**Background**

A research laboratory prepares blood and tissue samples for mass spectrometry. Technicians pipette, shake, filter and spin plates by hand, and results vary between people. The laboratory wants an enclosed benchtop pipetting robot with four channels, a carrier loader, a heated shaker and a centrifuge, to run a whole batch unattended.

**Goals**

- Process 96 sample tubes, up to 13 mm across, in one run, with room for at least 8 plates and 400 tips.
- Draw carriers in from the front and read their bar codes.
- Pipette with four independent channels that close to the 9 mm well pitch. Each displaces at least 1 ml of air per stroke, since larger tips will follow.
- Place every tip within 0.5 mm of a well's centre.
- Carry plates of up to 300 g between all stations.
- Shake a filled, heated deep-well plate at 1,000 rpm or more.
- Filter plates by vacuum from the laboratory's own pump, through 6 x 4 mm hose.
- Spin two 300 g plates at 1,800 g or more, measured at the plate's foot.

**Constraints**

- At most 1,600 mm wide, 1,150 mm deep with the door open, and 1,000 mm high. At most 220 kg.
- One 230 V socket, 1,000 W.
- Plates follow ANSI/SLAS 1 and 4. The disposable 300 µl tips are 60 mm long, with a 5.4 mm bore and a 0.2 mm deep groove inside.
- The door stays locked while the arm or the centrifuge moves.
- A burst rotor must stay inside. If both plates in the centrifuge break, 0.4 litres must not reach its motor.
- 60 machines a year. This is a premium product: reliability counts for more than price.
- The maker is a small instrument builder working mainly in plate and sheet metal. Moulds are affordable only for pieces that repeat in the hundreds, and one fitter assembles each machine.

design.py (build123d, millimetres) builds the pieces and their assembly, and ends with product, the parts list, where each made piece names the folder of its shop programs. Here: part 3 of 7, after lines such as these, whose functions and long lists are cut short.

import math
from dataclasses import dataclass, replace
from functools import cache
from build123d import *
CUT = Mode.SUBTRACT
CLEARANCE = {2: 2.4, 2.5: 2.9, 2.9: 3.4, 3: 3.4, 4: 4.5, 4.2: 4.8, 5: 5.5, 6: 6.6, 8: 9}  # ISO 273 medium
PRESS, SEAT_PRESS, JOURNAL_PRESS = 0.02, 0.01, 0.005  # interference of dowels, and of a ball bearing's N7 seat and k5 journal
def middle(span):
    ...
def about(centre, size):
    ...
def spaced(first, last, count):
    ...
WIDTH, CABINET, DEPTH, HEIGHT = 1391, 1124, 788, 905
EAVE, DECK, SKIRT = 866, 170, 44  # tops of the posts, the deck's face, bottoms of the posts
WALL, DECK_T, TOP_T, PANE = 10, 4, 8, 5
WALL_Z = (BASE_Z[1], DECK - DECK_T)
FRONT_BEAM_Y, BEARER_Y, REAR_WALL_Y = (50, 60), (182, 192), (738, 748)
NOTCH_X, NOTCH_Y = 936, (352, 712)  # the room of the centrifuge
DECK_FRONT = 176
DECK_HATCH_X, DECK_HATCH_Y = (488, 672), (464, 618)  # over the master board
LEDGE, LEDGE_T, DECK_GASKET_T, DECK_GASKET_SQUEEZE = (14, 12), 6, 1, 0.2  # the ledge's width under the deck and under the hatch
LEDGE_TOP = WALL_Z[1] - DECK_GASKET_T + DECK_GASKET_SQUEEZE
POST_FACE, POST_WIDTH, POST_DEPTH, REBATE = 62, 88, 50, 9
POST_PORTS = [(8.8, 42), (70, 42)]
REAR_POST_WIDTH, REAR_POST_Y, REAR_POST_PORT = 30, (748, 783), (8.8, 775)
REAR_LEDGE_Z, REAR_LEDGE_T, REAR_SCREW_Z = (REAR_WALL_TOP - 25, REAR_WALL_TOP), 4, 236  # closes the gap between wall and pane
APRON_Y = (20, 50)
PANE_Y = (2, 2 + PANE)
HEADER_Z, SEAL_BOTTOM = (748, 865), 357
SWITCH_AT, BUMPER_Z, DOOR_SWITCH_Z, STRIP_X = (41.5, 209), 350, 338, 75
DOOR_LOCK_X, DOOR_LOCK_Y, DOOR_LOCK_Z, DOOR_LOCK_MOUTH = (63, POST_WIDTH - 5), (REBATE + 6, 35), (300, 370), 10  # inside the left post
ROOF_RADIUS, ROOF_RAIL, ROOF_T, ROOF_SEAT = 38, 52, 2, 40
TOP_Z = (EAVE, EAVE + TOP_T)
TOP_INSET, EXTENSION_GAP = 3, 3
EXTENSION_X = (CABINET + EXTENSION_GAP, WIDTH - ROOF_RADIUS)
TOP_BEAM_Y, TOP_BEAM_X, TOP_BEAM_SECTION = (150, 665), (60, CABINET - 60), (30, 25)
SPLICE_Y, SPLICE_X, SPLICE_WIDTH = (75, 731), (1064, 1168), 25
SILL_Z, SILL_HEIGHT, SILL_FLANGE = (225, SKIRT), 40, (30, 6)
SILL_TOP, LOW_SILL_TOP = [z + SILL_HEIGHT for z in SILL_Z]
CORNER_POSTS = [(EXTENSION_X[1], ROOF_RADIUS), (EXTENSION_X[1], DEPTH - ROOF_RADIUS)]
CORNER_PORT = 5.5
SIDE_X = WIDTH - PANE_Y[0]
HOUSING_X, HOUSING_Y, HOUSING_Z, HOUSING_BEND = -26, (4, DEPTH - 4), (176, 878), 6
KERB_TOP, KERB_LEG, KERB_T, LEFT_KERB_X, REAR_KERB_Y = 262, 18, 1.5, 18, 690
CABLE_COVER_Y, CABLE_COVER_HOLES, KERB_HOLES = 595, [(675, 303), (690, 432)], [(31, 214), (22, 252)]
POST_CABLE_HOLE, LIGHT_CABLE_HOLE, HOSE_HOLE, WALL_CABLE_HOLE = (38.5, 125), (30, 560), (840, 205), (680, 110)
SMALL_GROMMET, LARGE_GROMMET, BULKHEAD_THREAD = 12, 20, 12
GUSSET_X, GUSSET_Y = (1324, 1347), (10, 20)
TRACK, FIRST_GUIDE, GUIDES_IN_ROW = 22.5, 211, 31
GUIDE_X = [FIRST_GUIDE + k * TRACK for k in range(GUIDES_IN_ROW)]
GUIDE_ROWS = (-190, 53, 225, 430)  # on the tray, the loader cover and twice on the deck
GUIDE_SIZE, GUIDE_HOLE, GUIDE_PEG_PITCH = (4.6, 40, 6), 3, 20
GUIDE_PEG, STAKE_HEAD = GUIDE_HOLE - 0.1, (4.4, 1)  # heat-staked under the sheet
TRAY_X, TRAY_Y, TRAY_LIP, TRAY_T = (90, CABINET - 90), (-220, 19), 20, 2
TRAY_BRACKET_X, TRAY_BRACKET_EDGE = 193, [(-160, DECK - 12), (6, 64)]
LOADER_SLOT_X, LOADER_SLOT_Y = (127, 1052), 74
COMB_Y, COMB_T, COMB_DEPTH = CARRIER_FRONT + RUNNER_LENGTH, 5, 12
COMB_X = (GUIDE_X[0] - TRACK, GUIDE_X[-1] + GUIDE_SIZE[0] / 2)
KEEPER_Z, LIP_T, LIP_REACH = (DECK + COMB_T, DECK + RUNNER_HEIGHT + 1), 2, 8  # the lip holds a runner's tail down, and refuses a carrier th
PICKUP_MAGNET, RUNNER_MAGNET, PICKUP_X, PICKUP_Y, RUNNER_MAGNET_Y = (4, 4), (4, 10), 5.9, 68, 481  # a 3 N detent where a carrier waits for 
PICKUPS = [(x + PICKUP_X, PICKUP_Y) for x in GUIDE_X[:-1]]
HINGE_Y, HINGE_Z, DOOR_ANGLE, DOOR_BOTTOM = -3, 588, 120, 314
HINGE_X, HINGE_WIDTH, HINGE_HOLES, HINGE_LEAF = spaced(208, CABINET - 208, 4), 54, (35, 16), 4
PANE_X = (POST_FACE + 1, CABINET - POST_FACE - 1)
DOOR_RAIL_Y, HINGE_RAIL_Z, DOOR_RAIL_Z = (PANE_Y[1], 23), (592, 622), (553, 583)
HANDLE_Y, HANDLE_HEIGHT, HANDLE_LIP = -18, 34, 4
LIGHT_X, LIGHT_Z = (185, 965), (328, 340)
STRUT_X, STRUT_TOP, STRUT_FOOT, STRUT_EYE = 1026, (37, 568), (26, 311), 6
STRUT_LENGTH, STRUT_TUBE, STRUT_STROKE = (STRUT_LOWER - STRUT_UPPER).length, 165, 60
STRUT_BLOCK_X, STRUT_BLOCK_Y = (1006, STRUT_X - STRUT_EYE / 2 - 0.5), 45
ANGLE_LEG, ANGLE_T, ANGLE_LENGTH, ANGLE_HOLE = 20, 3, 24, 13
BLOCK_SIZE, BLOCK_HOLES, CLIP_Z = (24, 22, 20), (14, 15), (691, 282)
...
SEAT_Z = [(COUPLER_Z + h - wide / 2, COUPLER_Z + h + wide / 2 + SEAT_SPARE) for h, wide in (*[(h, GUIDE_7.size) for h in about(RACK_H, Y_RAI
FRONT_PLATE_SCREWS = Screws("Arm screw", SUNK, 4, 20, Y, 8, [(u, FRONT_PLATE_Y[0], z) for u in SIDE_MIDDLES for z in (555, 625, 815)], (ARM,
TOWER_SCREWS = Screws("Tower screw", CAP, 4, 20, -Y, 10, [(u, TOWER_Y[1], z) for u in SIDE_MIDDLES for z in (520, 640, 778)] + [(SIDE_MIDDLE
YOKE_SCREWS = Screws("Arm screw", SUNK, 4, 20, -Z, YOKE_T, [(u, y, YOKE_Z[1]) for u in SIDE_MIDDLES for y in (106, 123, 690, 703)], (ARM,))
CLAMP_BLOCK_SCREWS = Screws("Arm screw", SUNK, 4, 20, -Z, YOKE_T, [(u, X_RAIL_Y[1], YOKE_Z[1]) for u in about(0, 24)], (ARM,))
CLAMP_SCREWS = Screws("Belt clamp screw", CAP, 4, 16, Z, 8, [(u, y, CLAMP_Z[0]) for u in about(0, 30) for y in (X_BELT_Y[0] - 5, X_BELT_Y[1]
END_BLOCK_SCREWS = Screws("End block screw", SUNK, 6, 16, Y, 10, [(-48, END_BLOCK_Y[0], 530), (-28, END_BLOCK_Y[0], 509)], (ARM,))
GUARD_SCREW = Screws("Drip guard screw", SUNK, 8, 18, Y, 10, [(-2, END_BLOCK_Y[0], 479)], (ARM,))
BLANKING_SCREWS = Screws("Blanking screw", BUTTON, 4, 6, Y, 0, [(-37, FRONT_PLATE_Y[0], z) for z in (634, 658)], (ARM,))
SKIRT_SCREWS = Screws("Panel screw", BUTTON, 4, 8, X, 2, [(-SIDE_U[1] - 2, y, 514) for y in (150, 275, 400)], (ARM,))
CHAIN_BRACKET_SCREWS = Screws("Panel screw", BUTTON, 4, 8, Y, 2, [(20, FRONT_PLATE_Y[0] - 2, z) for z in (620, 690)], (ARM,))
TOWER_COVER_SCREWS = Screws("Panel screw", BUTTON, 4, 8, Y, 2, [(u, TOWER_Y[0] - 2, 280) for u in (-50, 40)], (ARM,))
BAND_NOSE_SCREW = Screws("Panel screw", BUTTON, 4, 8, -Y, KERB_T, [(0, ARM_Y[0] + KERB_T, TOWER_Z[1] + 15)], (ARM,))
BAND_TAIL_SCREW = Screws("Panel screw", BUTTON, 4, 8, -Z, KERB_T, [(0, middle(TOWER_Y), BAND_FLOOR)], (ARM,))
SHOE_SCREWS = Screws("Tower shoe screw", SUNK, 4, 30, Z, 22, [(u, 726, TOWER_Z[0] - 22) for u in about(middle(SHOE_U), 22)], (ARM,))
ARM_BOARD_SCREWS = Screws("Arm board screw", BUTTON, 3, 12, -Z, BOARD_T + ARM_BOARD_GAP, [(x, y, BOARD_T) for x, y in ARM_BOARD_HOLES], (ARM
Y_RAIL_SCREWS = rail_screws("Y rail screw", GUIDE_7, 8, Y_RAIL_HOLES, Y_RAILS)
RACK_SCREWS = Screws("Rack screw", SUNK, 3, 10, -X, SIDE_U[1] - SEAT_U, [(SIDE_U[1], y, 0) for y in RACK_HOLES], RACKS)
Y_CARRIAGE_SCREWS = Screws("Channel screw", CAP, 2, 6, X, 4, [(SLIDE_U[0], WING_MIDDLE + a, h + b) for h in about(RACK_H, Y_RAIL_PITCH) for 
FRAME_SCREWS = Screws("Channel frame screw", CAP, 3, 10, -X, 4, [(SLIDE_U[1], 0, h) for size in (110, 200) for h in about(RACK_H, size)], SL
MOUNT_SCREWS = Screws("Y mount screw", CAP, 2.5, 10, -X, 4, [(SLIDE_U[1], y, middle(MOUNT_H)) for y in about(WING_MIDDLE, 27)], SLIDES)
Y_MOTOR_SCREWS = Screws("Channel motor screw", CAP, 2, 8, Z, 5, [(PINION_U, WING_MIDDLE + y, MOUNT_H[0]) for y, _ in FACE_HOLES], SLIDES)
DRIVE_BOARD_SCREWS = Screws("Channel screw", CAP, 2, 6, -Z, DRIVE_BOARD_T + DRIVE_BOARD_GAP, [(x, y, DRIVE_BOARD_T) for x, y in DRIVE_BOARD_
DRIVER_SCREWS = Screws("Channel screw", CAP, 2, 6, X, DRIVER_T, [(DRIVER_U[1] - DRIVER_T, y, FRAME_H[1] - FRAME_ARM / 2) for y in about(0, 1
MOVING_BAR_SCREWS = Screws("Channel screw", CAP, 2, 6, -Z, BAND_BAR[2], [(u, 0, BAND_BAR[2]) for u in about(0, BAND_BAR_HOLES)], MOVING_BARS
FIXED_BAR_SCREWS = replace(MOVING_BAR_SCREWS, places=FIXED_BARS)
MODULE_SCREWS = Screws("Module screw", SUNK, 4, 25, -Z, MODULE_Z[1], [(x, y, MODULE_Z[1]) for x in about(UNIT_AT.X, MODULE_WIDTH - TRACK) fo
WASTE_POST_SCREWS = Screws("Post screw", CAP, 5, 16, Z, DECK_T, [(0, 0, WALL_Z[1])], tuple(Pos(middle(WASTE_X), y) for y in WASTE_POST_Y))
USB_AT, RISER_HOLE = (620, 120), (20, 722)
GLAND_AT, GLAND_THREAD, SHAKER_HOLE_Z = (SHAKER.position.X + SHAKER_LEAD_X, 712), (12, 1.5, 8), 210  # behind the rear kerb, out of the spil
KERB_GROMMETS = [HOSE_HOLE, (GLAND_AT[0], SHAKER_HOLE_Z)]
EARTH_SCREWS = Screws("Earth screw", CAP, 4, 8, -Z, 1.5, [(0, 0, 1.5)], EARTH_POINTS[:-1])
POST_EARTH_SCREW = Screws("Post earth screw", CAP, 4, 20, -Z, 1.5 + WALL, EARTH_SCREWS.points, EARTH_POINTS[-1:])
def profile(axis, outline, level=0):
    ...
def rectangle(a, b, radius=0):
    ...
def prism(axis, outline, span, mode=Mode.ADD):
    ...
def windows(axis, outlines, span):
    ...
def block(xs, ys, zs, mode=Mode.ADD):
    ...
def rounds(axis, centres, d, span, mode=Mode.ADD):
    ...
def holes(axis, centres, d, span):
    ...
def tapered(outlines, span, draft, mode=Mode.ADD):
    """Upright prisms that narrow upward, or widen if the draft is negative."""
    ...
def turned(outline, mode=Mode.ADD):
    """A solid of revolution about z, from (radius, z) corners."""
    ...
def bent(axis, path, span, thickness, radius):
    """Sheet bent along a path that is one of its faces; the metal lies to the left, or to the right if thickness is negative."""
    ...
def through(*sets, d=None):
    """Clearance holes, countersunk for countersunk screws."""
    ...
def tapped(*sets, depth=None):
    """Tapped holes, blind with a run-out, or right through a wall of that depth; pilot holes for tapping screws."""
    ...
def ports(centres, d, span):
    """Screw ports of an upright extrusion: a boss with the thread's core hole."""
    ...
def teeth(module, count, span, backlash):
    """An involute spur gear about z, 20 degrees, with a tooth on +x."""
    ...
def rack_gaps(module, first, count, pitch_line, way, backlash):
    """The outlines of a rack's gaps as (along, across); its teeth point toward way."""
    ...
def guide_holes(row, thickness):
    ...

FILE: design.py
def make_deck():
    zs = (WALL_Z[1], DECK)
    with BuildPart() as piece:
        prism("z", [(0, DECK_FRONT), (CABINET, DECK_FRONT), (CABINET, NOTCH_Y[0] - 2), (NOTCH_X, NOTCH_Y[0] - 2, 3), (NOTCH_X, REAR_WALL_Y[0]), (0, REAR_WALL_Y[0])], zs)
        holes("z", [RISER_HOLE], LARGE_GROMMET, zs)
        holes("z", [GLAND_AT], GLAND_THREAD[0], zs)
        windows("z", [rectangle(DECK_HATCH_X, DECK_HATCH_Y, 3)], zs)
        for row in GUIDE_ROWS[2:]:
            guide_holes(row, DECK_T)
        through(DECK_WALL_TOP_SCREWS, BEARER_TOP_SCREWS, WASTE_POST_SCREWS, LEDGE_SCREWS)
        tapped(KERB_SCREWS, COMB_SCREWS, MODULE_SCREWS, EARTH_SCREWS, depth=DECK_T)
    return piece.part


def make_deck_hatch():
    with BuildPart() as piece:
        prism("z", rectangle(*[(low + 0.4, high - 0.4) for low, high in (DECK_HATCH_X, DECK_HATCH_Y)], 3), (WALL_Z[1], DECK))
        through(DECK_HATCH_SCREWS)
    return piece.part


def hatch_surround(zs):
    grown = lambda by, radius: rectangle(*[(low - by, high + by) for low, high in (DECK_HATCH_X, DECK_HATCH_Y)], radius)
    prism("z", grown(LEDGE[0], 5), zs)
    windows("z", [grown(-LEDGE[1], 3)], zs)


def make_deck_ledge():
    with BuildPart() as piece:
        hatch_surround((LEDGE_TOP - LEDGE_T, LEDGE_TOP))
        tapped(LEDGE_SCREWS, DECK_HATCH_SCREWS, depth=LEDGE_T)
    return piece.part


def make_deck_gasket():  # keeps spills out of the electrics
    zs = (LEDGE_TOP, LEDGE_TOP + DECK_GASKET_T)
    with BuildPart() as piece:
        hatch_surround(zs)
        holes("z", [(seat.position.X, seat.position.Y) for seat in LEDGE_SCREWS.seats() + DECK_HATCH_SCREWS.seats()], CLEARANCE[4], zs)
    return piece.part


def make_loader_cover():
    left = [(LOADER_SLOT_X[0], LOADER_SLOT_Y, 3), (LOADER_SLOT_X[0], DECK_FRONT - 0.5), (0, DECK_FRONT - 0.5), (0, POST_DEPTH + 0.5), (POST_WIDTH + 0.5, POST_DEPTH + 0.5), (POST_WIDTH + 0.5, APRON_Y[0])]
    right = [(CABINET - x, y) for x, y in left[:1:-1]] + [(LOADER_SLOT_X[1], DECK_FRONT - 0.5), (LOADER_SLOT_X[1], LOADER_SLOT_Y, 3)]
    with BuildPart() as piece:
        prism("z", left + right, (WALL_Z[1], DECK))
        guide_holes(GUIDE_ROWS[1], DECK_T)
        holes("z", PICKUPS, PICKUP_MAGNET[0] + 2 * BOND, (WALL_Z[1], DECK))
        through(COVER_SCREWS, COVER_END_SCREWS)
    return piece.part


def make_tray():
    lip, corner = DECK - TRAY_LIP, 2 * TRAY_T
    with BuildPart() as piece:
        bent("x", [(TRAY_Y[1], DECK), (TRAY_Y[0], DECK), (TRAY_Y[0], lip)], (TRAY_X[0] + corner, TRAY_X[1] - corner), TRAY_T, TRAY_T)
        bent("y", [(TRAY_X[1], lip), (TRAY_X[1], DECK), (TRAY_X[0], DECK), (TRAY_X[0], lip)], (TRAY_Y[0] + corner, TRAY_Y[1]), TRAY_T, TRAY_T)
        guide_holes(GUIDE_ROWS[0], TRAY_T)
    return piece.part


def make_guide_strip():  # brings the tray to the deck's thickness under the guides
    with BuildPart() as piece:
        prism("z", rectangle((GUIDE_X[0] - 8, GUIDE_X[-1] + 8), about(GUIDE_ROWS[0], 34), 3), (DECK - DECK_T, DECK - TRAY_T))
        guide_holes(GUIDE_ROWS[0], DECK_T)
    return piece.part


def tray_bracket(x, way):
    ((nose, _), (_, low)), back = TRAY_BRACKET_EDGE, APRON_Y[0]
    with BuildPart() as piece:
        bent("z", [(x, nose), (x, back), (x + way * 24, back)], (low, DECK - TRAY_T), -way * TRAY_T, TRAY_T)
        windows("x", [[*TRAY_BRACKET_EDGE, (nose, low)]], about(x, 6))
        through(BRACKET_SCREWS)
    return piece.part


def make_tray_rib():
    (nose, _), (_, low) = TRAY_BRACKET_EDGE
    with BuildPart() as piece:
        prism("x", [*TRAY_BRACKET_EDGE, (APRON_Y[0], low), (APRON_Y[0], DECK - TRAY_T), (nose, DECK - TRAY_T)], about(CABINET / 2, TRAY_T))
    return piece.part


def make_tray_bracket_left():
    return tray_bracket(TRAY_BRACKET_X, 1)


def make_tray_bracket_right():
    return tray_bracket(CABINET - TRAY_BRACKET_X, -1)

@cache
def make_track_guide(staked=True):
    (width, length, height), pegs = GUIDE_SIZE, [(0, y) for y in about(0, GUIDE_PEG_PITCH)]
    side = [(0.9, -length / 2), (width / 2, 7 - length / 2), (width / 2, length / 2 - 7), (0.9, length / 2)]
    outline = side + [(-x, y) for x, y in side[::-1]]
    with BuildPart() as piece:
        prism("z", outline, (0, 2))
        tapered([outline], (2, height), 6)
        rounds("z", pegs, GUIDE_PEG, (-DECK_T, 0))
        head = STAKE_HEAD[0] if staked else GUIDE_PEG
        rounds("z", pegs, head, (-DECK_T - STAKE_HEAD[1] * (STAKE_HEAD[0] / head) ** 2, -DECK_T))
        chamfer(piece.edges().group_by(Axis.Z)[0], 0.3)
    return piece.part


def make_stop_comb():
    (left, right), half, back = COMB_X, GUIDE_SIZE[0] / 2, COMB_Y + COMB_DEPTH
    fingers = [corner for x in GUIDE_X for corner in ((x - half, COMB_Y), (x - half, COMB_Y - 18), (x - 1, COMB_Y - 24), (x + 1, COMB_Y - 24), (x + half, COMB_Y - 18), (x + half, COMB_Y))]
    with BuildPart() as piece:
        prism("z", [(left, COMB_Y), *fingers[:-1], (right, back), (left, back)], (DECK, DECK + COMB_T))
        through(COMB_SCREWS)
    return piece.part


def make_keeper_bar():
    with BuildPart() as piece:
        block(COMB_X, (COMB_Y, COMB_Y + COMB_DEPTH), KEEPER_Z)
        through(COMB_SCREWS)
    return piece.part


def make_keeper_lip():
    with BuildPart() as piece:
        prism("z", rectangle(COMB_X, (COMB_Y - LIP_REACH, COMB_Y + COMB_DEPTH), 2), (KEEPER_Z[1], KEEPER_Z[1] + LIP_T))
        through(COMB_SCREWS)
    return piece.part


def make_left_kerb():
    x = LEFT_KERB_X
    with BuildPart() as piece:
        bent("y", [(x + KERB_LEG + 2, DECK), (x, DECK), (x, KERB_TOP - KERB_T), (x - KERB_LEG, KERB_TOP - KERB_T)], (DECK_FRONT + 4, REAR_KERB_Y - KERB_LEG - 4), -KERB_T, KERB_T)
        through(KERB_SCREWS)
    return piece.part


def make_rear_kerb():
    y = REAR_KERB_Y
    with BuildPart() as piece:
        bent("x", [(y - KERB_LEG - 2, DECK), (y, DECK), (y, KERB_TOP - KERB_T), (y + KERB_LEG, KERB_TOP - KERB_T)], (6, NOTCH_X - 2), KERB_T, KERB_T)
        holes("y", KERB_GROMMETS, SMALL_GROMMET, about(y, 4))
        holes("y", KERB_HOLES, 4, about(y, 4))
        through(KERB_SCREWS)
    return piece.part


# Posts and top

def front_post(right):
    side = lambda corners: [(CABINET - c[0] if right else c[0], *c[1:]) for c in corners]
    zs = (SKIRT, EAVE)
    with BuildPart() as piece:
        prism("z", side([(0, 0, 2), (POST_FACE, 0, 1), (POST_FACE, REBATE), (POST_WIDTH, REBATE, 1), (POST_WIDTH, POST_DEPTH, 1), (0, POST_DEPTH, 1)]), zs)
        windows("z", [side([(4, 4, 2), (POST_FACE - 4, 4, 2), (POST_FACE - 4, REBATE + 6, 2), (POST_WIDTH - 5, REBATE + 6, 2), (POST_WIDTH - 5, POST_DEPTH - 6, 2), (4, POST_DEPTH - 6, 2)])], zs)
        ports(side(POST_PORTS), 5, zs)
        tapped(TOP_SCREWS)
        tapped(POST_SCREWS, HEADER_SCREWS, UPPER_PANE_SCREWS, POST_FACE_SCREWS, ANGLE_SCREWS_A, ANGLE_SCREWS_B, HOUSING_SCREWS, depth=6)
        if right:
            holes("x", [STRUT_FOOT], 5, (CABINET - POST_WIDTH, CABINET - POST_WIDTH + 6))
        else:
            holes("y", [SWITCH_AT], 22.3, (0, 5))  # IEC 60947-5-1, 22 mm
            holes("y", [(STRIP_X, DOOR_SWITCH_Z)], DOOR_LOCK_MOUTH, (REBATE, REBATE + 7))
            through(DOOR_LOCK_SCREWS)
            tapped(POST_EARTH_SCREW, depth=6)
            holes("y", [POST_CABLE_HOLE], LARGE_GROMMET, (POST_DEPTH - 7, POST_DEPTH))
            holes("x", [LIGHT_CABLE_HOLE], SMALL_GROMMET, (POST_WIDTH - 6, POST_WIDTH))
    return piece.part


def make_front_post_left():
    return front_post(False)


def make_front_post_right():
    return front_post(True)


def rear_post(right):
    side = lambda corners: [(CABINET - c[0] if right else c[0], *c[1:]) for c in corners]
    zs = (SKIRT, EAVE)
    with BuildPart() as piece:
        prism("z", side(rectangle((0, REAR_POST_WIDTH), REAR_POST_Y, 1)), zs)
        windows("z", [side(rectangle((4, REAR_POST_WIDTH - 4), (REAR_POST_Y[0] + 5, REAR_POST_Y[1] - 4), 1))], zs)
        ports(side([REAR_POST_PORT]), 5, zs)
        tapped(TOP_SCREWS)
        tapped(REAR_POST_SCREWS, REAR_PANE_SCREWS, HOUSING_SCREWS, CABLE_COVER_SCREWS, ANGLE_SCREWS_A, ANGLE_SCREWS_B, depth=6)
    return piece.part


def make_rear_post_left():
    return rear_post(False)


def make_rear_post_right():
    return rear_post(True)


def corner_post(centre, way):
    x, y = centre
    quarter = lambda inset, radius: [(x + inset, y + way * inset), (x + radius, y + way * inset), (x + radius, y + way * radius, radius - inset), (x + inset, y + way * radius)]
    zs = (SKIRT, EAVE)
    with BuildPart() as piece:
        prism("z", quarter(0, ROOF_RADIUS), zs)
        windows("z", [quarter(4, ROOF_RADIUS - 3.5)], zs)
        ports([(x + CORNER_PORT, y + way * CORNER_PORT)], 5, zs)
        tapped(CORNER_SCREWS)
        tapped(BLOCK_SCREWS, ANGLE_SCREWS_A, ANGLE_SCREWS_B, depth=7)
    return piece.part


def make_corner_post_front():
    return corner_post(CORNER_POSTS[0], -1)


def make_corner_post_rear():
    return corner_post(CORNER_POSTS[1], 1)


def make_top_plate():
    with BuildPart() as piece:
        prism("z", rectangle((TOP_INSET, CABINET - TOP_INSET), (TOP_INSET, DEPTH - TOP_INSET), 1), TOP_Z)
        windows("z", [rectangle(xs, (200, 635), 25) for xs in ((80, 540), (CABINET - 540, CABINET - 80))], TOP_Z)
        through(TOP_SCREWS, SPLICE_SCREWS, TOP_BEAM_SCREWS, LONG_RAIL_SCREWS, SIDE_RAIL_SCREWS)
        tapped(BLOCK_SCREWS, FRONT_RAIL_SCREWS, REAR_RAIL_SCREWS, X_BRACKET_SCREWS, X_STOP_SCREWS, TROUGH_SCREWS, depth=TOP_T)
    return piece.part


def make_extension_top_plate():
    left, right, corner = EXTENSION_X[0], WIDTH - TOP_INSET, ROOF_RADIUS - TOP_INSET
    with BuildPart() as piece:
        prism("z", [(left, TOP_INSET), (right, TOP_INSET, corner), (right, DEPTH - TOP_INSET, corner), (left, DEPTH - TOP_INSET)], TOP_Z)
        windows("z", [rectangle((left + 45, right - 55), (200, 635), 25)], TOP_Z)
        through(CORNER_SCREWS, SPLICE_SCREWS, FILLER_SCREWS, SHORT_RAIL_SCREWS, END_RAIL_SCREWS, CAP_SCREWS, GUSSET_SCREWS)
        holes("z", [(JACK_AT.X, JACK_AT.Y)], DOWEL[0] - PRESS, TOP_Z)
        tapped(BLOCK_SCREWS, FRONT_RAIL_SCREWS, REAR_RAIL_SCREWS, X_STOP_SCREWS, IDLER_POST_SCREWS, depth=TOP_T)
    return piece.part


@cache
def make_top_beam():
    with BuildPart() as piece:
        block(TOP_BEAM_X, about(0, TOP_BEAM_SECTION[0]), (TOP_Z[1], TOP_Z[1] + TOP_BEAM_SECTION[1]))
        tapped(TOP_BEAM_SCREWS.own())
    return piece.part


@cache
def make_splice_bar():
    with BuildPart() as piece:
        block(SPLICE_X, about(0, SPLICE_WIDTH), (EAVE - TOP_T, EAVE))
        tapped(SPLICE_SCREWS.own(), depth=TOP_T)
    return piece.part


def roof_section(face=0, way=1):
    """The outline and the hollow of the rounded roof rail, inward from its outer face."""
    bottom, seat = HEIGHT - ROOF_RADIUS, HEIGHT - ROOF_T
    outline = [(0, bottom), (0, HEIGHT, ROOF_RADIUS), (ROOF_SEAT, HEIGHT), (ROOF_SEAT, seat), (ROOF_RAIL, seat), (ROOF_RAIL, TOP_Z[1]), (TOP_INSET - 0.3, TOP_Z[1]), (TOP_INSET - 0.3, bottom)]
    hollow = [(6, TOP_Z[1] + 5, 1), (12, HEIGHT - 16, 20), (22, HEIGHT - 7.5, 20), (ROOF_SEAT - 4, seat - 2, 2), (ROOF_SEAT - 1, seat - 5), (ROOF_RAIL - 3, seat - 5, 1), (ROOF_RAIL - 3, TOP_Z[1] + 5, 1)]
    return [[(face + way * c[0], *c[1:]) for c in corners] for corners in (outline, hollow)]


def roof_rail(axis, span, screws, face=0, way=1, mitred=False):
    outline, hollow = roof_section(face, way)
    with BuildPart() as piece:
        prism(axis, outline, span)
        windows(axis, [hollow], span)
        if mitred:
            corners = [[(end, 0), (end + inward * 60, 60), (end, 60)] for end, inward in zip(span, (1, -1))]
            windows("z", [[c if axis == "x" else c[::-1] for c in corner] for corner in corners], (EAVE, HEIGHT))
        tapped(*[s.own() for s in screws], depth=7)
    return piece.part


@cache
def make_roof_rail():
    return roof_rail("x", (0, CABINET), (LONG_RAIL_SCREWS, ROOF_LONG_SCREWS), mitred=True)


@cache
def make_roof_side_rail():
    return roof_rail("y", (0, DEPTH), (SIDE_RAIL_SCREWS,), mitred=True)


@cache
def make_roof_filler():
    return roof_rail("x", FILLER_X, (FILLER_SCREWS,))


@cache
def make_extension_roof_rail():
    return roof_rail("x", SHORT_RAIL_X, (SHORT_RAIL_SCREWS, EXTENSION_ROOF_SCREWS))


def make_roof_end_rail():
    return roof_rail("y", (ROOF_RAIL, DEPTH - ROOF_RAIL), (END_RAIL_SCREWS,), WIDTH, -1)


@cache
def make_corner_cap():
    outline, leg = roof_section(ROOF_RADIUS, -1)[0], ROOF_RAIL - ROOF_RADIUS - 0.2
    crown = [*outline[:2], (0, HEIGHT), (0, TOP_Z[1]), *outline[-2:]]
    with BuildPart() as piece:
        revolve(profile("y", crown), Axis.Z, -90)
        prism("y", crown, (0, leg))
        prism("x", [(-c[0], *c[1:]) for c in crown], (-leg, 0))
        block((-leg, 0), (0, leg), (TOP_Z[1], HEIGHT))
        block((-leg, ROOF_RADIUS - ROOF_SEAT), (ROOF_SEAT - ROOF_RADIUS, leg), (HEIGHT - ROOF_T - 0.2, HEIGHT), CUT)
        tapped(CAP_SCREWS.own())
    return piece.part


def make_roof():
    edge = ROOF_SEAT + 0.5
    with BuildPart() as piece:
        prism("z", rectangle((edge, CABINET - edge), (edge, DEPTH - edge), 1), (HEIGHT - ROOF_T, HEIGHT))
        through(ROOF_LONG_SCREWS)
    return piece.part


def make_extension_roof():
    edge, left = ROOF_SEAT + 0.5, EXTENSION_X[0]
    with BuildPart() as piece:
        block((left + 6, WIDTH - edge), (edge, DEPTH - edge), (HEIGHT - ROOF_T, HEIGHT))
        bent("y", [(left + 8, HEIGHT), (left, HEIGHT), (left, TOP_Z[1] + 1)], (ROOF_RAIL + 1, DEPTH - ROOF_RAIL - 1), ROOF_T, ROOF_T)
        through(EXTENSION_ROOF_SCREWS)
    return piece.part


def make_corner_gusset():
    with BuildPart() as piece:
        prism("y", [(GUSSET_X[0], EAVE), (GUSSET_X[1], EAVE), (GUSSET_X[1], EAVE - 23), (GUSSET_X[1] - 9, EAVE - 23), (GUSSET_X[0], EAVE - 12)], GUSSET_Y)
        tapped(GUSSET_SCREWS)
    return piece.part


# Extension frame, panes and side covers

def sill(axis, span, face, way, low):
    top, (wide, thick) = low + SILL_HEIGHT, SILL_FLANGE
    section = [(0, low, 1), (WALL, low, 1), (WALL, top - thick, 2), (wide, top - thick, 1), (wide, top, 1), (0, top, 1)]
    with BuildPart() as piece:
        prism(axis, [(face + way * u, z, r) for u, z, r in section], span)
        tapped(ANGLE_SCREWS_A, ANGLE_SCREWS_B)
        tapped(BLOCK_SCREWS, depth=thick)
    return piece.part


def make_front_sill():
    return sill("x", (CABINET, EXTENSION_X[1]), PANE_Y[0], 1, SILL_Z[0])


def make_rear_sill():
    return sill("x", (CABINET, EXTENSION_X[1]), DEPTH - PANE_Y[0], -1, SILL_Z[1])


def make_side_sill():
    return sill("y", (ROOF_RADIUS, DEPTH - ROOF_RADIUS), SIDE_X, -1, SILL_Z[1])


@cache
def make_corner_angle():
    with BuildPart() as piece:
        prism("z", [(0, 0), (ANGLE_LEG, 0), (ANGLE_LEG, ANGLE_T), (ANGLE_T, ANGLE_T), (ANGLE_T, ANGLE_LEG), (0, ANGLE_LEG)], about(0, ANGLE_LENGTH))
        through(ANGLE_SCREWS_A.own(), ANGLE_SCREWS_B.own())
    return piece.part


@cache
def make_pane_block():
    with BuildPart() as piece:
        block((0, BLOCK_SIZE[0]), (0, BLOCK_SIZE[1]), about(0, BLOCK_SIZE[2]))
        through(BLOCK_SCREWS.own())
        tapped(PANE_SCREWS.own())
    return piece.part


def extension_pane(axis, across, thickness, low=LOW_SILL_TOP):
    with BuildPart() as piece:
        prism(axis, rectangle(across, (low + 1, EAVE - 1), 1), thickness)
        through(PANE_SCREWS, d=5.5)
    return piece.part


def make_extension_front_pane():
    return extension_pane("y", (EXTENSION_X[0], EXTENSION_X[1] - 1), PANE_Y, SILL_TOP)


def make_extension_rear_pane():
    return extension_pane("y", (EXTENSION_X[0], EXTENSION_X[1] - 1), (DEPTH - PANE_Y[1], DEPTH - PANE_Y[0]))


def make_extension_side_pane():
    return extension_pane("x", (ROOF_RADIUS + 1, DEPTH - ROOF_RADIUS - 1), (SIDE_X - PANE, SIDE_X))


def make_rear_pane():
    ys = (DEPTH - PANE, DEPTH)
    with BuildPart() as piece:
        prism("y", rectangle((2, CABINET - 2), (REAR_LEDGE_Z[0], EAVE - 1), 2), ys)
        windows("y", [rectangle(about(x, 130), (702, 714), 6) for x in both(155)], ys)
        through(REAR_PANE_SCREWS, PANE_SCREWS, d=6)
    return piece.part


def make_rear_ledge():
    (front, back), (low, high), t = REAR_POST_Y, REAR_LEDGE_Z, REAR_LEDGE_T
    with BuildPart() as piece:
        prism("x", [(front, low), (front + t, low), (front + t, high - t, 1), (back - t, high - t, 1), (back - t, low), (back, low), (back, high, 1), (front, high, 1)],
              (REAR_POST_WIDTH + 0.5, CABINET - REAR_POST_WIDTH - 0.5))
        holes("y", [(x, z) for x, _, z in CHANNEL_SCREWS.points], 8, (back - t, back))  # the screws go in through these
        through(CHANNEL_SCREWS)
        tapped(REAR_PANE_SCREWS, depth=t)
    return piece.part


def make_left_housing():
    corner = HOUSING_BEND + ROOF_T
    with BuildPart() as piece:
        bent("z", [(0, HOUSING_Y[0]), (HOUSING_X, HOUSING_Y[0]), (HOUSING_X, HOUSING_Y[1]), (0, HOUSING_Y[1])], (HOUSING_Z[0] + corner, HOUSING_Z[1] - corner), -ROOF_T, HOUSING_BEND)
        bent("y", [(0, HOUSING_Z[0]), (HOUSING_X, HOUSING_Z[0]), (HOUSING_X, HOUSING_Z[1]), (0, HOUSING_Z[1])], (HOUSING_Y[0] + corner, HOUSING_Y[1] - corner), -ROOF_T, HOUSING_BEND)
        through(HOUSING_SCREWS)
    return piece.part


def make_cable_cover():
    with BuildPart() as piece:
        bent("z", [(2, CABLE_COVER_Y), (2, REAR_POST_Y[0]), (REAR_POST_WIDTH - 2, REAR_POST_Y[0])], (KERB_TOP + 2, EAVE - 2), -KERB_T, KERB_T)
        holes("x", CABLE_COVER_HOLES, 4, (0, 6))  # for cable ties
        through(CABLE_COVER_SCREWS)
    return piece.part


def make_header():
    low, high = HEADER_Z
    with BuildPart() as piece:
        prism("x", [(0, high), (0, low, 7), (REBATE, low), (REBATE, low + 5, 1), (4, low + 8, 1), (4, high - 28, 1), (REBATE, high - 24, 1), (REBATE, high)], PANE_X)
        through(HEADER_SCREWS)
    return piece.part


@cache
def make_power_switch():
    with BuildPart() as piece:
        prism("z", rectangle(about(0, 32), about(0, 30), 4), (0, 4))
        windows("z", [rectangle(about(0, 21), about(0, 18))], (2, 4))
        rounds("z", [(0, 0)], 22, (-32, 0))
        for side in (-1, 1):  # snaps
            prism("y", [(side * 10.5, -4.1), (side * 11.7, -4.1), (side * 10.5, -11)], about(0, 5))
    return piece.part


@cache
def make_power_switch_button():
    with BuildPart() as piece:
        prism("z", rectangle(about(0, 20.8), about(0, 17.8), 1), (2, 5))
    return piece.part


def make_door_switch():
    with BuildPart() as piece:
        prism("z", rectangle(DOOR_LOCK_X, DOOR_LOCK_Y, 2.5), DOOR_LOCK_Z)
        holes("y", [(STRIP_X, DOOR_SWITCH_Z)], DOOR_LOCK_MOUTH, (DOOR_LOCK_Y[0], DOOR_LOCK_Y[0] + 12))
        tapped(DOOR_LOCK_SCREWS, depth=8)
    return piece.part


def make_door_striker():
    """Its collar lies on the pane at z = 0, and its stud reaches into the handle."""
    with BuildPart() as piece:
        turned([(0, -9), (2, -9), (2, 0), (4.5, 0), (4.5, 1.5), (3, 1.5), (3, 10), (2, 10), (2, 13), (3, 13), (3, 15), (1.8, 17), (0, 17)])
    return piece.part


@cache
def make_door_bumper():
    with BuildPart() as piece:
        turned([(0, -2), (4.2, -2), (5, 0), (0, 0)])
    return piece.part


# Door

@cache
def make_door_seal():  # a stop strip against dust; the cabinet is not airtight
    with BuildPart() as piece:
        block(about(STRIP_X, 22), (PANE_Y[1], REBATE), (SEAL_BOTTOM, HEADER_Z[0] - 1))
        through(UPPER_PANE_SCREWS)
    return piece.part


def make_upper_pane():
    with BuildPart() as piece:
        prism("y", rectangle(PANE_X, (HINGE_Z + 3, HEADER_Z[0] - 1), 1), PANE_Y)
        through(UPPER_PANE_SCREWS, FIXED_LEAF_SCREWS, d=5.5)
    return piece.part


def make_hinge_rail():
    with BuildPart() as piece:
        block((POST_WIDTH, CABINET - POST_WIDTH), DOOR_RAIL_Y, HINGE_RAIL_Z)
        tapped(FIXED_LEAF_SCREWS, ANGLE_SCREWS_A, ANGLE_SCREWS_B)
    return piece.part


def make_door_pane():
    with BuildPart() as piece:
        prism("y", rectangle(PANE_X, (DOOR_BOTTOM + HANDLE_LIP, HINGE_Z - 3), 1), PANE_Y)
        through(DOOR_LEAF_SCREWS.own(), d=5.5)
        through(HANDLE_SCREWS.own(), d=4.5)
        holes("y", [(STRIP_X, DOOR_SWITCH_Z)], CLEARANCE[4], PANE_Y)
    return piece.part


def make_door_rail():
    with BuildPart() as piece:
        block((POST_WIDTH + 2, CABINET - POST_WIDTH - 2), DOOR_RAIL_Y, DOOR_RAIL_Z)
        through(DOOR_LEAF_SCREWS.own())
        tapped(STRUT_BLOCK_SCREWS.own())
    return piece.part


def make_door_handle():
    top, lip = DOOR_BOTTOM + HANDLE_HEIGHT, DOOR_BOTTOM + HANDLE_LIP - 0.5
    with BuildPart() as piece:
        prism("x", [(HANDLE_Y, DOOR_BOTTOM, 2), (PANE_Y[1], DOOR_BOTTOM, 1), (PANE_Y[1], lip), (PANE_Y[0], lip), (PANE_Y[0], top, 1), (HANDLE_Y, top, 2)], PANE_X)
        windows("x", [rectangle((HANDLE_Y + 2.5, PANE_Y[0] - 4), (DOOR_BOTTOM + 2.5, top - 2.5), 1)], PANE_X)
        tapped(HANDLE_SCREWS.own(), depth=5)
        holes("y", [(STRIP_X, DOOR_SWITCH_Z)], 4, (PANE_Y[0] - 5, PANE_Y[0]))  # the striker's thread
    return piece.part


def make_light_strip():
    with BuildPart() as piece:
        block(LIGHT_X, (PANE_Y[1], PANE_Y[1] + 2), LIGHT_Z)
        with Locations(*[(x + TRACK / 2, PANE_Y[1] + 2.5, middle(LIGHT_Z)) for x in GUIDE_X[:-1]]):
            Box(4, 1, 5)
    return piece.part


def make_strut_block():
    with BuildPart() as piece:
        prism("x", rectangle((DOOR_RAIL_Y[1], STRUT_BLOCK_Y), about(STRUT_TOP[1], 28)), STRUT_BLOCK_X)
        through(STRUT_BLOCK_SCREWS.own())
        holes("x", [STRUT_TOP], 5, STRUT_BLOCK_X)
    return piece.part


def hinge_leaf(way, knuckles):
    half = HINGE_WIDTH / 2
    with BuildPart() as piece:
        prism("y", [(-half, way * 5.5), (half, way * 5.5), (half, way * 26, 10), (-half, way * 26, 10)], (LEAF_FRONT, LEAF_FRONT + HINGE_LEAF))
        for span in knuckles:
            rounds("x", [(0, 0)], 9.8, span)
            block(span, (LEAF_FRONT, LEAF_FRONT + HINGE_LEAF), (0, way * 6))
        holes("y", [(x, way * HINGE_HOLES[1]) for x in about(0, HINGE_HOLES[0])], CLEARANCE[4], (0, 6))
        rounds("x", [(0, 0)], 4 if way > 0 else 4.1, (-half, half), Mode.ADD if way > 0 else CUT)
    return piece.part


@cache
def make_hinge_fixed_leaf():
    return hinge_leaf(1, [(-12, 12)])


@cache
def make_hinge_door_leaf():
    return hinge_leaf(-1, [(-HINGE_WIDTH / 2, -12.1), (12.1, HINGE_WIDTH / 2)])


@cache
def make_dome_nut():
    with BuildPart() as piece:
        with BuildSketch():
            RegularPolygon(3.5, 6, major_radius=False)
        extrude(amount=3.2)
        turned([(0, 3), (3.25, 3), (3.25, 8, 3.2), (0, 8)])
        holes("z", [(0, 0)], 4, (0, 4.8))
    return piece.part


def make_gas_spring_tube():
    with BuildPart() as piece:
        turned([(0, 5), (2.5, 5), (2.5, 16), (7.5, 16, 2), (7.5, STRUT_TUBE, 2), (3.05, STRUT_TUBE), (3.05, STRUT_TUBE - 8), (6, STRUT_TUBE - 8), (6, STRUT_TUBE - 18 - STRUT_STROKE), (0, STRUT_TUBE - 18 - STRUT_STROKE)])
        rounds("x", [(0, 0)], 12, about(0, STRUT_EYE))
        holes("x", [(0, 0)], 6.1, about(0, STRUT_EYE))
    return piece.part


def make_gas_spring_rod():
    with BuildPart() as piece:
        turned([(0, STRUT_TUBE - 18), (5.95, STRUT_TUBE - 18), (5.95, STRUT_TUBE - 8), (3, STRUT_TUBE - 8), (3, STRUT_LENGTH - 12), (2.5, STRUT_LENGTH - 12), (2.5, STRUT_LENGTH - 5), (0, STRUT_LENGTH - 5)])
        rounds("x", [(0, STRUT_LENGTH)], 12, about(0, STRUT_EYE))
        holes("x", [(0, STRUT_LENGTH)], 6.1, about(0, STRUT_EYE))
    return piece.part


# X drive

def make_x_motor_bracket():
    x, stop, clear = X_PULLEYS[0], X_STOPS[0].position, 1.5
    notch = (stop.X - STOP_SIZE[0] - clear, stop.X + 5)  # round the stop block
    with BuildPart() as piece:
        bent("x", [(X_MOTOR_Y, X_BELT_Z - 24), (X_MOTOR_Y, EAVE), (744, EAVE)], (x - 30, x + 26), -X_BRACKET_T, X_BRACKET_T)
        windows("y", [rectangle(notch, (EAVE - STOP_SIZE[2] - clear, EAVE + 5), 2)], (X_MOTOR_Y, X_MOTOR_Y + 2 * X_BRACKET_T))
        windows("z", [rectangle(notch, (stop.Y, stop.Y + STOP_SIZE[1] / 2 + clear), 2)], (EAVE - 2 * X_BRACKET_T, EAVE))
        holes("y", [(x, X_BELT_Z)], X_MOTOR.pilot[0] + 0.3, (X_MOTOR_Y, X_MOTOR_Y + X_BRACKET_T))
        through(X_MOTOR_SCREWS, X_BRACKET_SCREWS)
    return piece.part


def idler_slots():
    slots = [*[(x, CLEARANCE[5]) for x, _, _ in IDLER_POST_SCREWS.points], (JACK_AT.X, DOWEL[0] + 0.5)]
    return [rectangle(about(x, wide + 2 * TAKE_UP), about(JACK_AT.Y, wide), wide / 2) for x, wide in slots]


def make_idler_post(slotted=True):  # its three screws stand behind the belt, in reach with the belt on
    (left, right), (near, far), under, low = IDLER_FOOT_X, about(X_PULLEYS[1], IDLER_STEM), EAVE - IDLER_FOOT_T, X_BELT_Z - 12
    with BuildPart() as piece:
        prism("y", [(left, EAVE), (left, under), (near, under, 3.2), (near, low, 3), (far, low, 3), (far, under, 3.2), (right, under), (right, EAVE)], IDLER_POST_Y)
        holes("y", [(X_PULLEYS[1], X_BELT_Z)], 6, IDLER_POST_Y)
        if slotted:
            windows("z", idler_slots(), (under, EAVE))
            tapped(JACK_SCREW, depth=12)
    return piece.part


@cache
def pulley(radius, width, bore, hub, screw=None):
    """A flanged pulley with its belt's middle on z = 0 and its hub below."""
    half, rim = width / 2 + 0.3, 1.2 * radius
    with BuildPart() as piece:
        turned([(bore / 2, -half - 1 - hub), (0.7 * radius + bore / 4, -half - 1 - hub), (0.7 * radius + bore / 4, -half - 1), (rim, -half - 1), (rim, -half), (radius, -half),
                (radius, half), (rim, half), (rim, half + 1), (bore / 2, half + 1)])
        if screw:
            holes("x", [(0, screw.z)], screw.d, (0, rim))
        if screw and screw.key:
            block((0, screw.top().X - screw.length + 0.2), about(0, screw.key), (-half - 1 - hub, half + 1), CUT)
    return piece.part

def make_x_key():
    (wide, long), floor = X_KEY, X_MOTOR.shaft[0] / 2 - X_MOTOR.flat
    with BuildPart() as piece:
        prism("x", rectangle(about(0, wide), (X_KEY_START, X_KEY_START + long), wide / 2), (floor, floor + wide))
    return piece.part


def belt(pulleys, z, radius, thickness, ys):
    loop = lambda r: rectangle((pulleys[0] - r, pulleys[1] + r), about(z, 2 * r), r)
    with BuildPart() as piece:
        prism("y", loop(radius + thickness), ys)
        windows("y", [loop(radius)], ys)
    return piece.part


@cache
def make_stop_block():
    long, wide, high = STOP_SIZE
    with BuildPart() as piece:
        block((-long, 0), about(0, wide), (0, high))
        holes("x", [(y, STOP_HOLE_Z) for y in about(0, STOP_HOLES)], BUFFER_STUD[0], (-long, 0))
        through(X_STOP_SCREWS.own())
    return piece.part


@cache
def make_buffer():
    with BuildPart() as piece:
        turned([(0, -BUFFER_STUD[1]), (BUFFER_STUD[0] / 2, -BUFFER_STUD[1]), (BUFFER_STUD[0] / 2, 0), (BUFFER[0] / 2, 0), (BUFFER[0] / 2, BUFFER[1], 1.5), (0, BUFFER[1])])
    return piece.part


@cache
def make_home_switch():
    with BuildPart() as piece:
        turned([(0, SWITCH_TIP - SWITCH_LENGTH), (2.5, SWITCH_TIP - SWITCH_LENGTH), (2.5, SWITCH_TIP), (0, SWITCH_TIP)])
    return piece.part


def make_cable_trough():
    flange, wall, lip = TROUGH_Y
    with BuildPart() as piece:
        bent("x", [(flange, EAVE), (wall, EAVE), (wall, TROUGH_Z), (lip, TROUGH_Z), (lip, TROUGH_Z + TROUGH_LIP)], TROUGH_X, -KERB_T, KERB_T)
        holes("y", [(x, TROUGH_Z + z) for x in spaced(180, 680, 5) for z in (22, 34)], 4, (wall - KERB_T, wall))  # for the cable's ties
        through(TROUGH_SCREWS)
        tapped(CHAIN_END_SCREWS, depth=KERB_T)
    return piece.part


@cache
def make_chain_end():  # the chain leaves toward -x, and the cable is tied to the comb at the other end
    long, wide, high = CHAIN_END
    with BuildPart() as piece:
        prism("y", [(0, 0), (long, 0), (long, high / 2), (long / 2, high), (0, high, 4)], about(0, wide))
        block((0, long), about(0, wide - 3.5), (CHAIN_END_SCREWS.grip, high), CUT)
        through(CHAIN_END_SCREWS.own())
    return piece.part


def make_tower_guide():
    (front, back), (low, high) = CHANNEL_Y, CHANNEL_Z
    with BuildPart() as piece:
        prism("x", [(front, low, 1), (back, low, 1), (back, high, 1), (TOWER_Y[1], high, 1), (TOWER_Y[1], low + 4, 1), (front + 4, low + 4, 1), (front + 4, high, 1), (front, high, 1)], (90, CABINET))
        tapped(CHANNEL_SCREWS, depth=6)
    return piece.part


# Arm

def on_arm(*sets):
    return [seen_from(ARM, s) for s in sets]


def rail_seats():
    return [rectangle((ARM_Y[0] - 5, ARM_Y[1] + 5), zs) for zs in SEAT_Z]


def side_plate(side, tail, stock=0):
    """With stock, it is the blank: no seats yet, and so much more on the edges that are screwed to."""
    (front, back), low, high, us = (ARM_Y[0] - stock, ARM_Y[1] + stock), ARM_Z[0], ARM_Z[1] + stock, sorted(side * u for u in SIDE_U)
    saddle = [(back, TOWER_Z[1]), (710, TOWER_Z[1], 2), (710, high), (684 + stock / 3, high), (670, 800, 10), (145, 800, 10), (131 - stock / 3, high), (front, high)]
    with BuildPart() as piece:
        prism("x", [(front, low), *tail, (back, tail[-1][1] if tail else low), *saddle], us)
        windows("x", [rectangle(about(y, 110), about(COUPLER_Z + h, 66), 12) for y in spaced(215, 611, 4) for h in about(RACK_H, Y_RAIL_PITCH / 2)], us)
        if stock:
            return piece.part
        windows("x", rail_seats(), sorted((side * SIDE_U[0], side * SEAT_U)))
        for y in ARM_DOWEL_Y:
            holes("y", ARM_DOWELS, DOWEL[0] - PRESS, (y - 1, y + DOWEL[1] + 1))
        through(*on_arm(RACK_SCREWS))
        tapped(*on_arm(FRONT_PLATE_SCREWS, TOWER_SCREWS, YOKE_SCREWS))
        tapped(*on_arm(Y_RAIL_SCREWS, SKIRT_SCREWS), depth=8)
    return piece.part


def make_arm_left_plate(stock=0):
    return side_plate(-1, [], stock)


def make_arm_right_plate(stock=0):
    return side_plate(1, [(560, ARM_Z[0], 20), (704, 322, 20), (710, 290), (710, TOWER_Z[0])], stock)


def make_arm_front_plate():
    half, (low, high) = SIDE_U[1], ARM_Z
    with BuildPart() as piece:
        prism("y", [(-half, low), (-70, low), (-70, 497), (25, 497), (25, low), (half, low), (half, 640), (110, 640), (110, high), (-half, high)], FRONT_PLATE_Y)
        windows("y", [rectangle((41, 53), (517, 550), 4), rectangle((25, 55), (735, 785), 6)], FRONT_PLATE_Y)  # a sight slot; the channels' cables
        holes("y", ARM_DOWELS, DOWEL[0] - PRESS, FRONT_PLATE_Y)
        through(*on_arm(FRONT_PLATE_SCREWS))
        tapped(*on_arm(END_BLOCK_SCREWS, BLANKING_SCREWS, CHAIN_BRACKET_SCREWS, ARM_BOARD_SCREWS, BAND_NOSE_SCREW), depth=8)
    return piece.part


def make_tower():
    half, (low, high) = SIDE_U[1], TOWER_Z
    with BuildPart() as piece:
        prism("y", [(TOWER_LEFT, low), (half, low), (half, 275), (73, 275), TOWER_KNEE, (TOWER_KNEE[0], ARM_Z[0], 10), (half, ARM_Z[0]), (half, high), (-half, high), (-half, ARM_Z[0]), (TOWER_LEFT, 490)], TOWER_Y)
        holes("y", ARM_DOWELS, DOWEL[0] - PRESS, TOWER_Y)
        holes("y", [Y_BUFFER_AT[::2]], BUFFER_STUD[0], TOWER_Y)
        through(*on_arm(TOWER_SCREWS))
        tapped(*on_arm(SHOE_SCREWS, BAND_TAIL_SCREW))
        tapped(*on_arm(TOWER_COVER_SCREWS), depth=10)
    return piece.part


def make_tower_cover():
    with BuildPart() as piece:
        prism("y", [(TOWER_LEFT + 3, 264), (72, 264), (42, 347, 5), (TOWER_LEFT + 3, 347, 5)], (TOWER_Y[0] - 2, TOWER_Y[0]))
        through(*on_arm(TOWER_COVER_SCREWS))
    return piece.part


def make_tower_shoe():
    with BuildPart() as piece:
        prism("z", rectangle(SHOE_U, (CHANNEL_Y[0] + 4.7, TOWER_Y[1] - 0.7), 2), (TOWER_Z[0] - SHOE_SCREWS.grip, TOWER_Z[0]))
        through(*on_arm(SHOE_SCREWS))
    return piece.part


def yoke(outline):
    with BuildPart() as piece:
        prism("z", outline, YOKE_Z)
        through(*on_arm(YOKE_SCREWS, X_CARRIAGE_SCREWS, CLAMP_BLOCK_SCREWS))
        tapped(*on_arm(CHAIN_END_SCREWS), depth=YOKE_T)
    return piece.part


def make_front_yoke():  # its tongue drives the cable chain
    front, tip, left, right = FRONT_PLATE_Y[0], CHAIN_Y - CHAIN_END[1] / 2, CHAIN_END_U, CHAIN_END_U + CHAIN_END[0]
    corner, *others = rectangle(about(0, 2 * SIDE_U[1]), (front, X_RAIL_Y[0] + 18), 2)
    return yoke([corner, (left, front, 4), (left, tip, 2), (right, tip, 2), (right, front, 4), *others])


def make_rear_yoke():
    return yoke(rectangle(about(0, 2 * SIDE_U[1]), about(X_RAIL_Y[1], 35), 2))


def tooth_gaps(centre, count, pitch, wide, ys):
    """Grooves across a belt, whose round ends lie beside it."""
    return [rectangle(about(centre + (k - (count - 1) / 2) * pitch, wide), (ys[0] - 0.3 - wide / 2, ys[1] + 0.3 + wide / 2), wide / 2) for k in range(count)]


def x_tooth_gaps():
    return tooth_gaps(0, X_CLAMPED_TEETH, X_BELT_PITCH, X_TOOTH_GAP[0], X_BELT_Y)


def make_belt_block(toothed=True):
    with BuildPart() as piece:
        block(about(0, 50), (X_RAIL_Y[1] - 10, X_BELT_Y[1] + 9), (CLAMP_Z[1], ARM_Z[1]))
        if toothed:
            windows("z", x_tooth_gaps(), (CLAMP_Z[1], CLAMP_Z[1] + X_TOOTH_GAP[1]))
        tapped(*on_arm(CLAMP_BLOCK_SCREWS, CLAMP_SCREWS))
    return piece.part


def make_belt_clamp():
    with BuildPart() as piece:
        block(about(0, 50), (X_BELT_Y[0] - 9, X_BELT_Y[1] + 9), CLAMP_Z)
        block(about(0, 50), (X_BELT_Y[0] - 0.3, X_BELT_Y[1] + 0.3), (CLAMP_Z[1] - X_BELT_T + 0.2, CLAMP_Z[1]), CUT)
        through(*on_arm(CLAMP_SCREWS))
    return piece.part


def make_end_block():
    with BuildPart() as piece:
        prism("y", [(-73, 494), (-16, 494, 34), (-16, 459), (25, 459, 3), (25, 565), (-30, 565), (-42, 543, 25), (-73, 543)], END_BLOCK_Y)
        holes("y", [(-4, 533), (-4, 508)], 10, END_BLOCK_Y)
        through(*on_arm(END_BLOCK_SCREWS, GUARD_SCREW))
    return piece.part


def make_drip_guard():
    with BuildPart() as piece:
        prism("y", [(-53, 432, 2), (19, 432, 2), (19, 492), (53, 492, 2), (53, 506.5), (25.5, 506.5), (25.5, 496.8), (-57, 496.8), (-57, 460), (-53, 460)], FRONT_PLATE_Y)
        windows("y", [[(-34, 453), (-12, 434, 26), (10, 453)], [(-48, 476), (-49, 469), (-33, 465), (-32, 472)]], FRONT_PLATE_Y)
        tapped(*on_arm(GUARD_SCREW), depth=8)
    return piece.part


def make_arm_skirt():
    with BuildPart() as piece:
        bent("z", [(-SIDE_U[1] - 2, 420), (-SIDE_U[1] - 2, FRONT_PLATE_Y[0] - 6), (-75, FRONT_PLATE_Y[0] - 6)], (435, 522), 2, 2)
        through(*on_arm(SKIRT_SCREWS))
    return piece.part


def make_cable_bracket():
    face = FRONT_PLATE_Y[0]
    with BuildPart() as piece:
        bent("z", [(10, face), (36, face), (36, face - 18), (SIDE_U[1], face - 18)], (605, 705), -2, 2)
        through(*on_arm(CHAIN_BRACKET_SCREWS))
    return piece.part


def make_band_trough():
    low, half, front = TOWER_Z[1], BAND_TROUGH_U, ARM_Y[0]
    with BuildPart() as piece:
        bent("y", [(-half, low + BAND_TROUGH_LIP), (-half, low), (half, low), (half, low + BAND_TROUGH_LIP)], BAND_TROUGH_Y, KERB_T, KERB_T)
        bent("x", [(front, low + 22), (front, low), (BAND_TROUGH_Y[0] + 1, low)], about(0, 16), KERB_T, KERB_T)  # a driver passes this tongue to the carriage's screws
        prism("z", rectangle(about(0, 16), (BAND_TROUGH_Y[1] - 5, TOWER_Y[1] + 1), 2), (low, BAND_FLOOR))
        through(*on_arm(BAND_NOSE_SCREW, BAND_TAIL_SCREW))
        tapped(*on_arm(FIXED_BAR_SCREWS), depth=KERB_T)
    return piece.part


@cache
def make_band_driver():
    (inner, outer), (low, high) = DRIVER_U, DRIVER_H
    with BuildPart() as piece:
        bent("y", [(outer, low), (outer, high), (inner, high)], about(0, THICK), DRIVER_T, DRIVER_T)
        through(DRIVER_SCREWS.own())
        tapped(replace(MOVING_BAR_SCREWS, places=tuple(Pos(BAND_LANE, y, high) for y in about(0, 2 * DRIVER_BAR_Y))), depth=DRIVER_T)
    return piece.part


@cache
def make_band_bar():
    with BuildPart() as piece:
        prism("z", around(BAND_BAR, 1), (0, BAND_BAR[2]))
        block(about(0, FLAT_BAND[0] + 0.4), about(0, BAND_BAR[1]), (0, FLAT_BAND[1] - BAND_SQUEEZE), CUT)
        through(MOVING_BAR_SCREWS.own())
    return piece.part


def board(size, thickness, centres, d):
    with BuildPart() as piece:
        prism("z", rectangle((0, size[0]), (0, size[1])), (0, thickness))
        holes("z", centres, d, (0, thickness))
    return piece.part


def make_arm_board():
    return board(ARM_BOARD_SIZE, BOARD_T, ARM_BOARD_HOLES, 3.2)


@cache
def make_drive_board():
    return board(DRIVE_BOARD_SIZE, DRIVE_BOARD_T, DRIVE_BOARD_HOLES, 2.2)


@cache
def make_y_rack():
    pitch_line, zs = PINION_U + Y_PITCH_R, about(0, RACK_WIDTH)
    count = int((RACK_Y[1] - RACK_FIRST_GAP) / (math.pi * Y_MODULE))
    with BuildPart() as piece:
        block((pitch_line - Y_MODULE, SEAT_U), RACK_Y, zs)
        windows("z", [[c[::-1] for c in gap] for gap in rack_gaps(Y_MODULE, RACK_FIRST_GAP, count, pitch_line, -1, 0.04)], zs)
        holes("x", [(y, 0) for y in RACK_HOLES], 3, (SEAT_U - RACK_THREAD, SEAT_U))
    return piece.part


# Channel

@cache
def make_y_slide():
    board_screws = replace(DRIVE_BOARD_SCREWS, places=(SLIDE_BOARD,))
    with BuildPart() as piece:
        prism("x", rectangle((WING, THICK / 2), about(RACK_H, Y_RAIL_PITCH + 24), 2), SLIDE_U)
        windows("x", [rectangle(about(WING_MIDDLE, 19), (RACK_H - 8, 266), 2)], SLIDE_U)
        through(Y_CARRIAGE_SCREWS.own(), FRAME_SCREWS.own(), MOUNT_SCREWS.own())
        tapped(board_screws, depth=4)
    return piece.part


@cache
def make_y_motor_mount():
    face, (near, far) = SLIDE_U[0], about(WING_MIDDLE, THICK)
    with BuildPart() as piece:
        prism("z", [(58, WING + 1, 2), (face, WING + 1), (face, near), (PINION_U + 8, near, 2), (PINION_U + 8, far, 2), (face, far), (face, far + 8.5), (58, far + 8.5, 2)], MOUNT_H)
        holes("z", [(face, near - 0.5), (face, far + 0.5)], 3, MOUNT_H)  # corner reliefs
        holes("z", [(PINION_U, WING_MIDDLE)], Y_MOTOR.pilot[0] + 0.05, MOUNT_H)
        through(Y_MOTOR_SCREWS.own())
        tapped(MOUNT_SCREWS.own())
    return piece.part


def gear(module, count, width, bore, hub=(0, 0), screw=None):
    with BuildPart() as piece:
        teeth(module, count, about(0, width), 0.08 * module)
        if hub[1]:
            rounds("z", [(0, 0)], hub[0], (width / 2, width / 2 + hub[1]))
        holes("z", [(0, 0)], bore, (-width / 2, width / 2 + hub[1]))
        if screw:
            holes("x", [(0, screw.z)], screw.d, (0, hub[0]))
    return piece.part
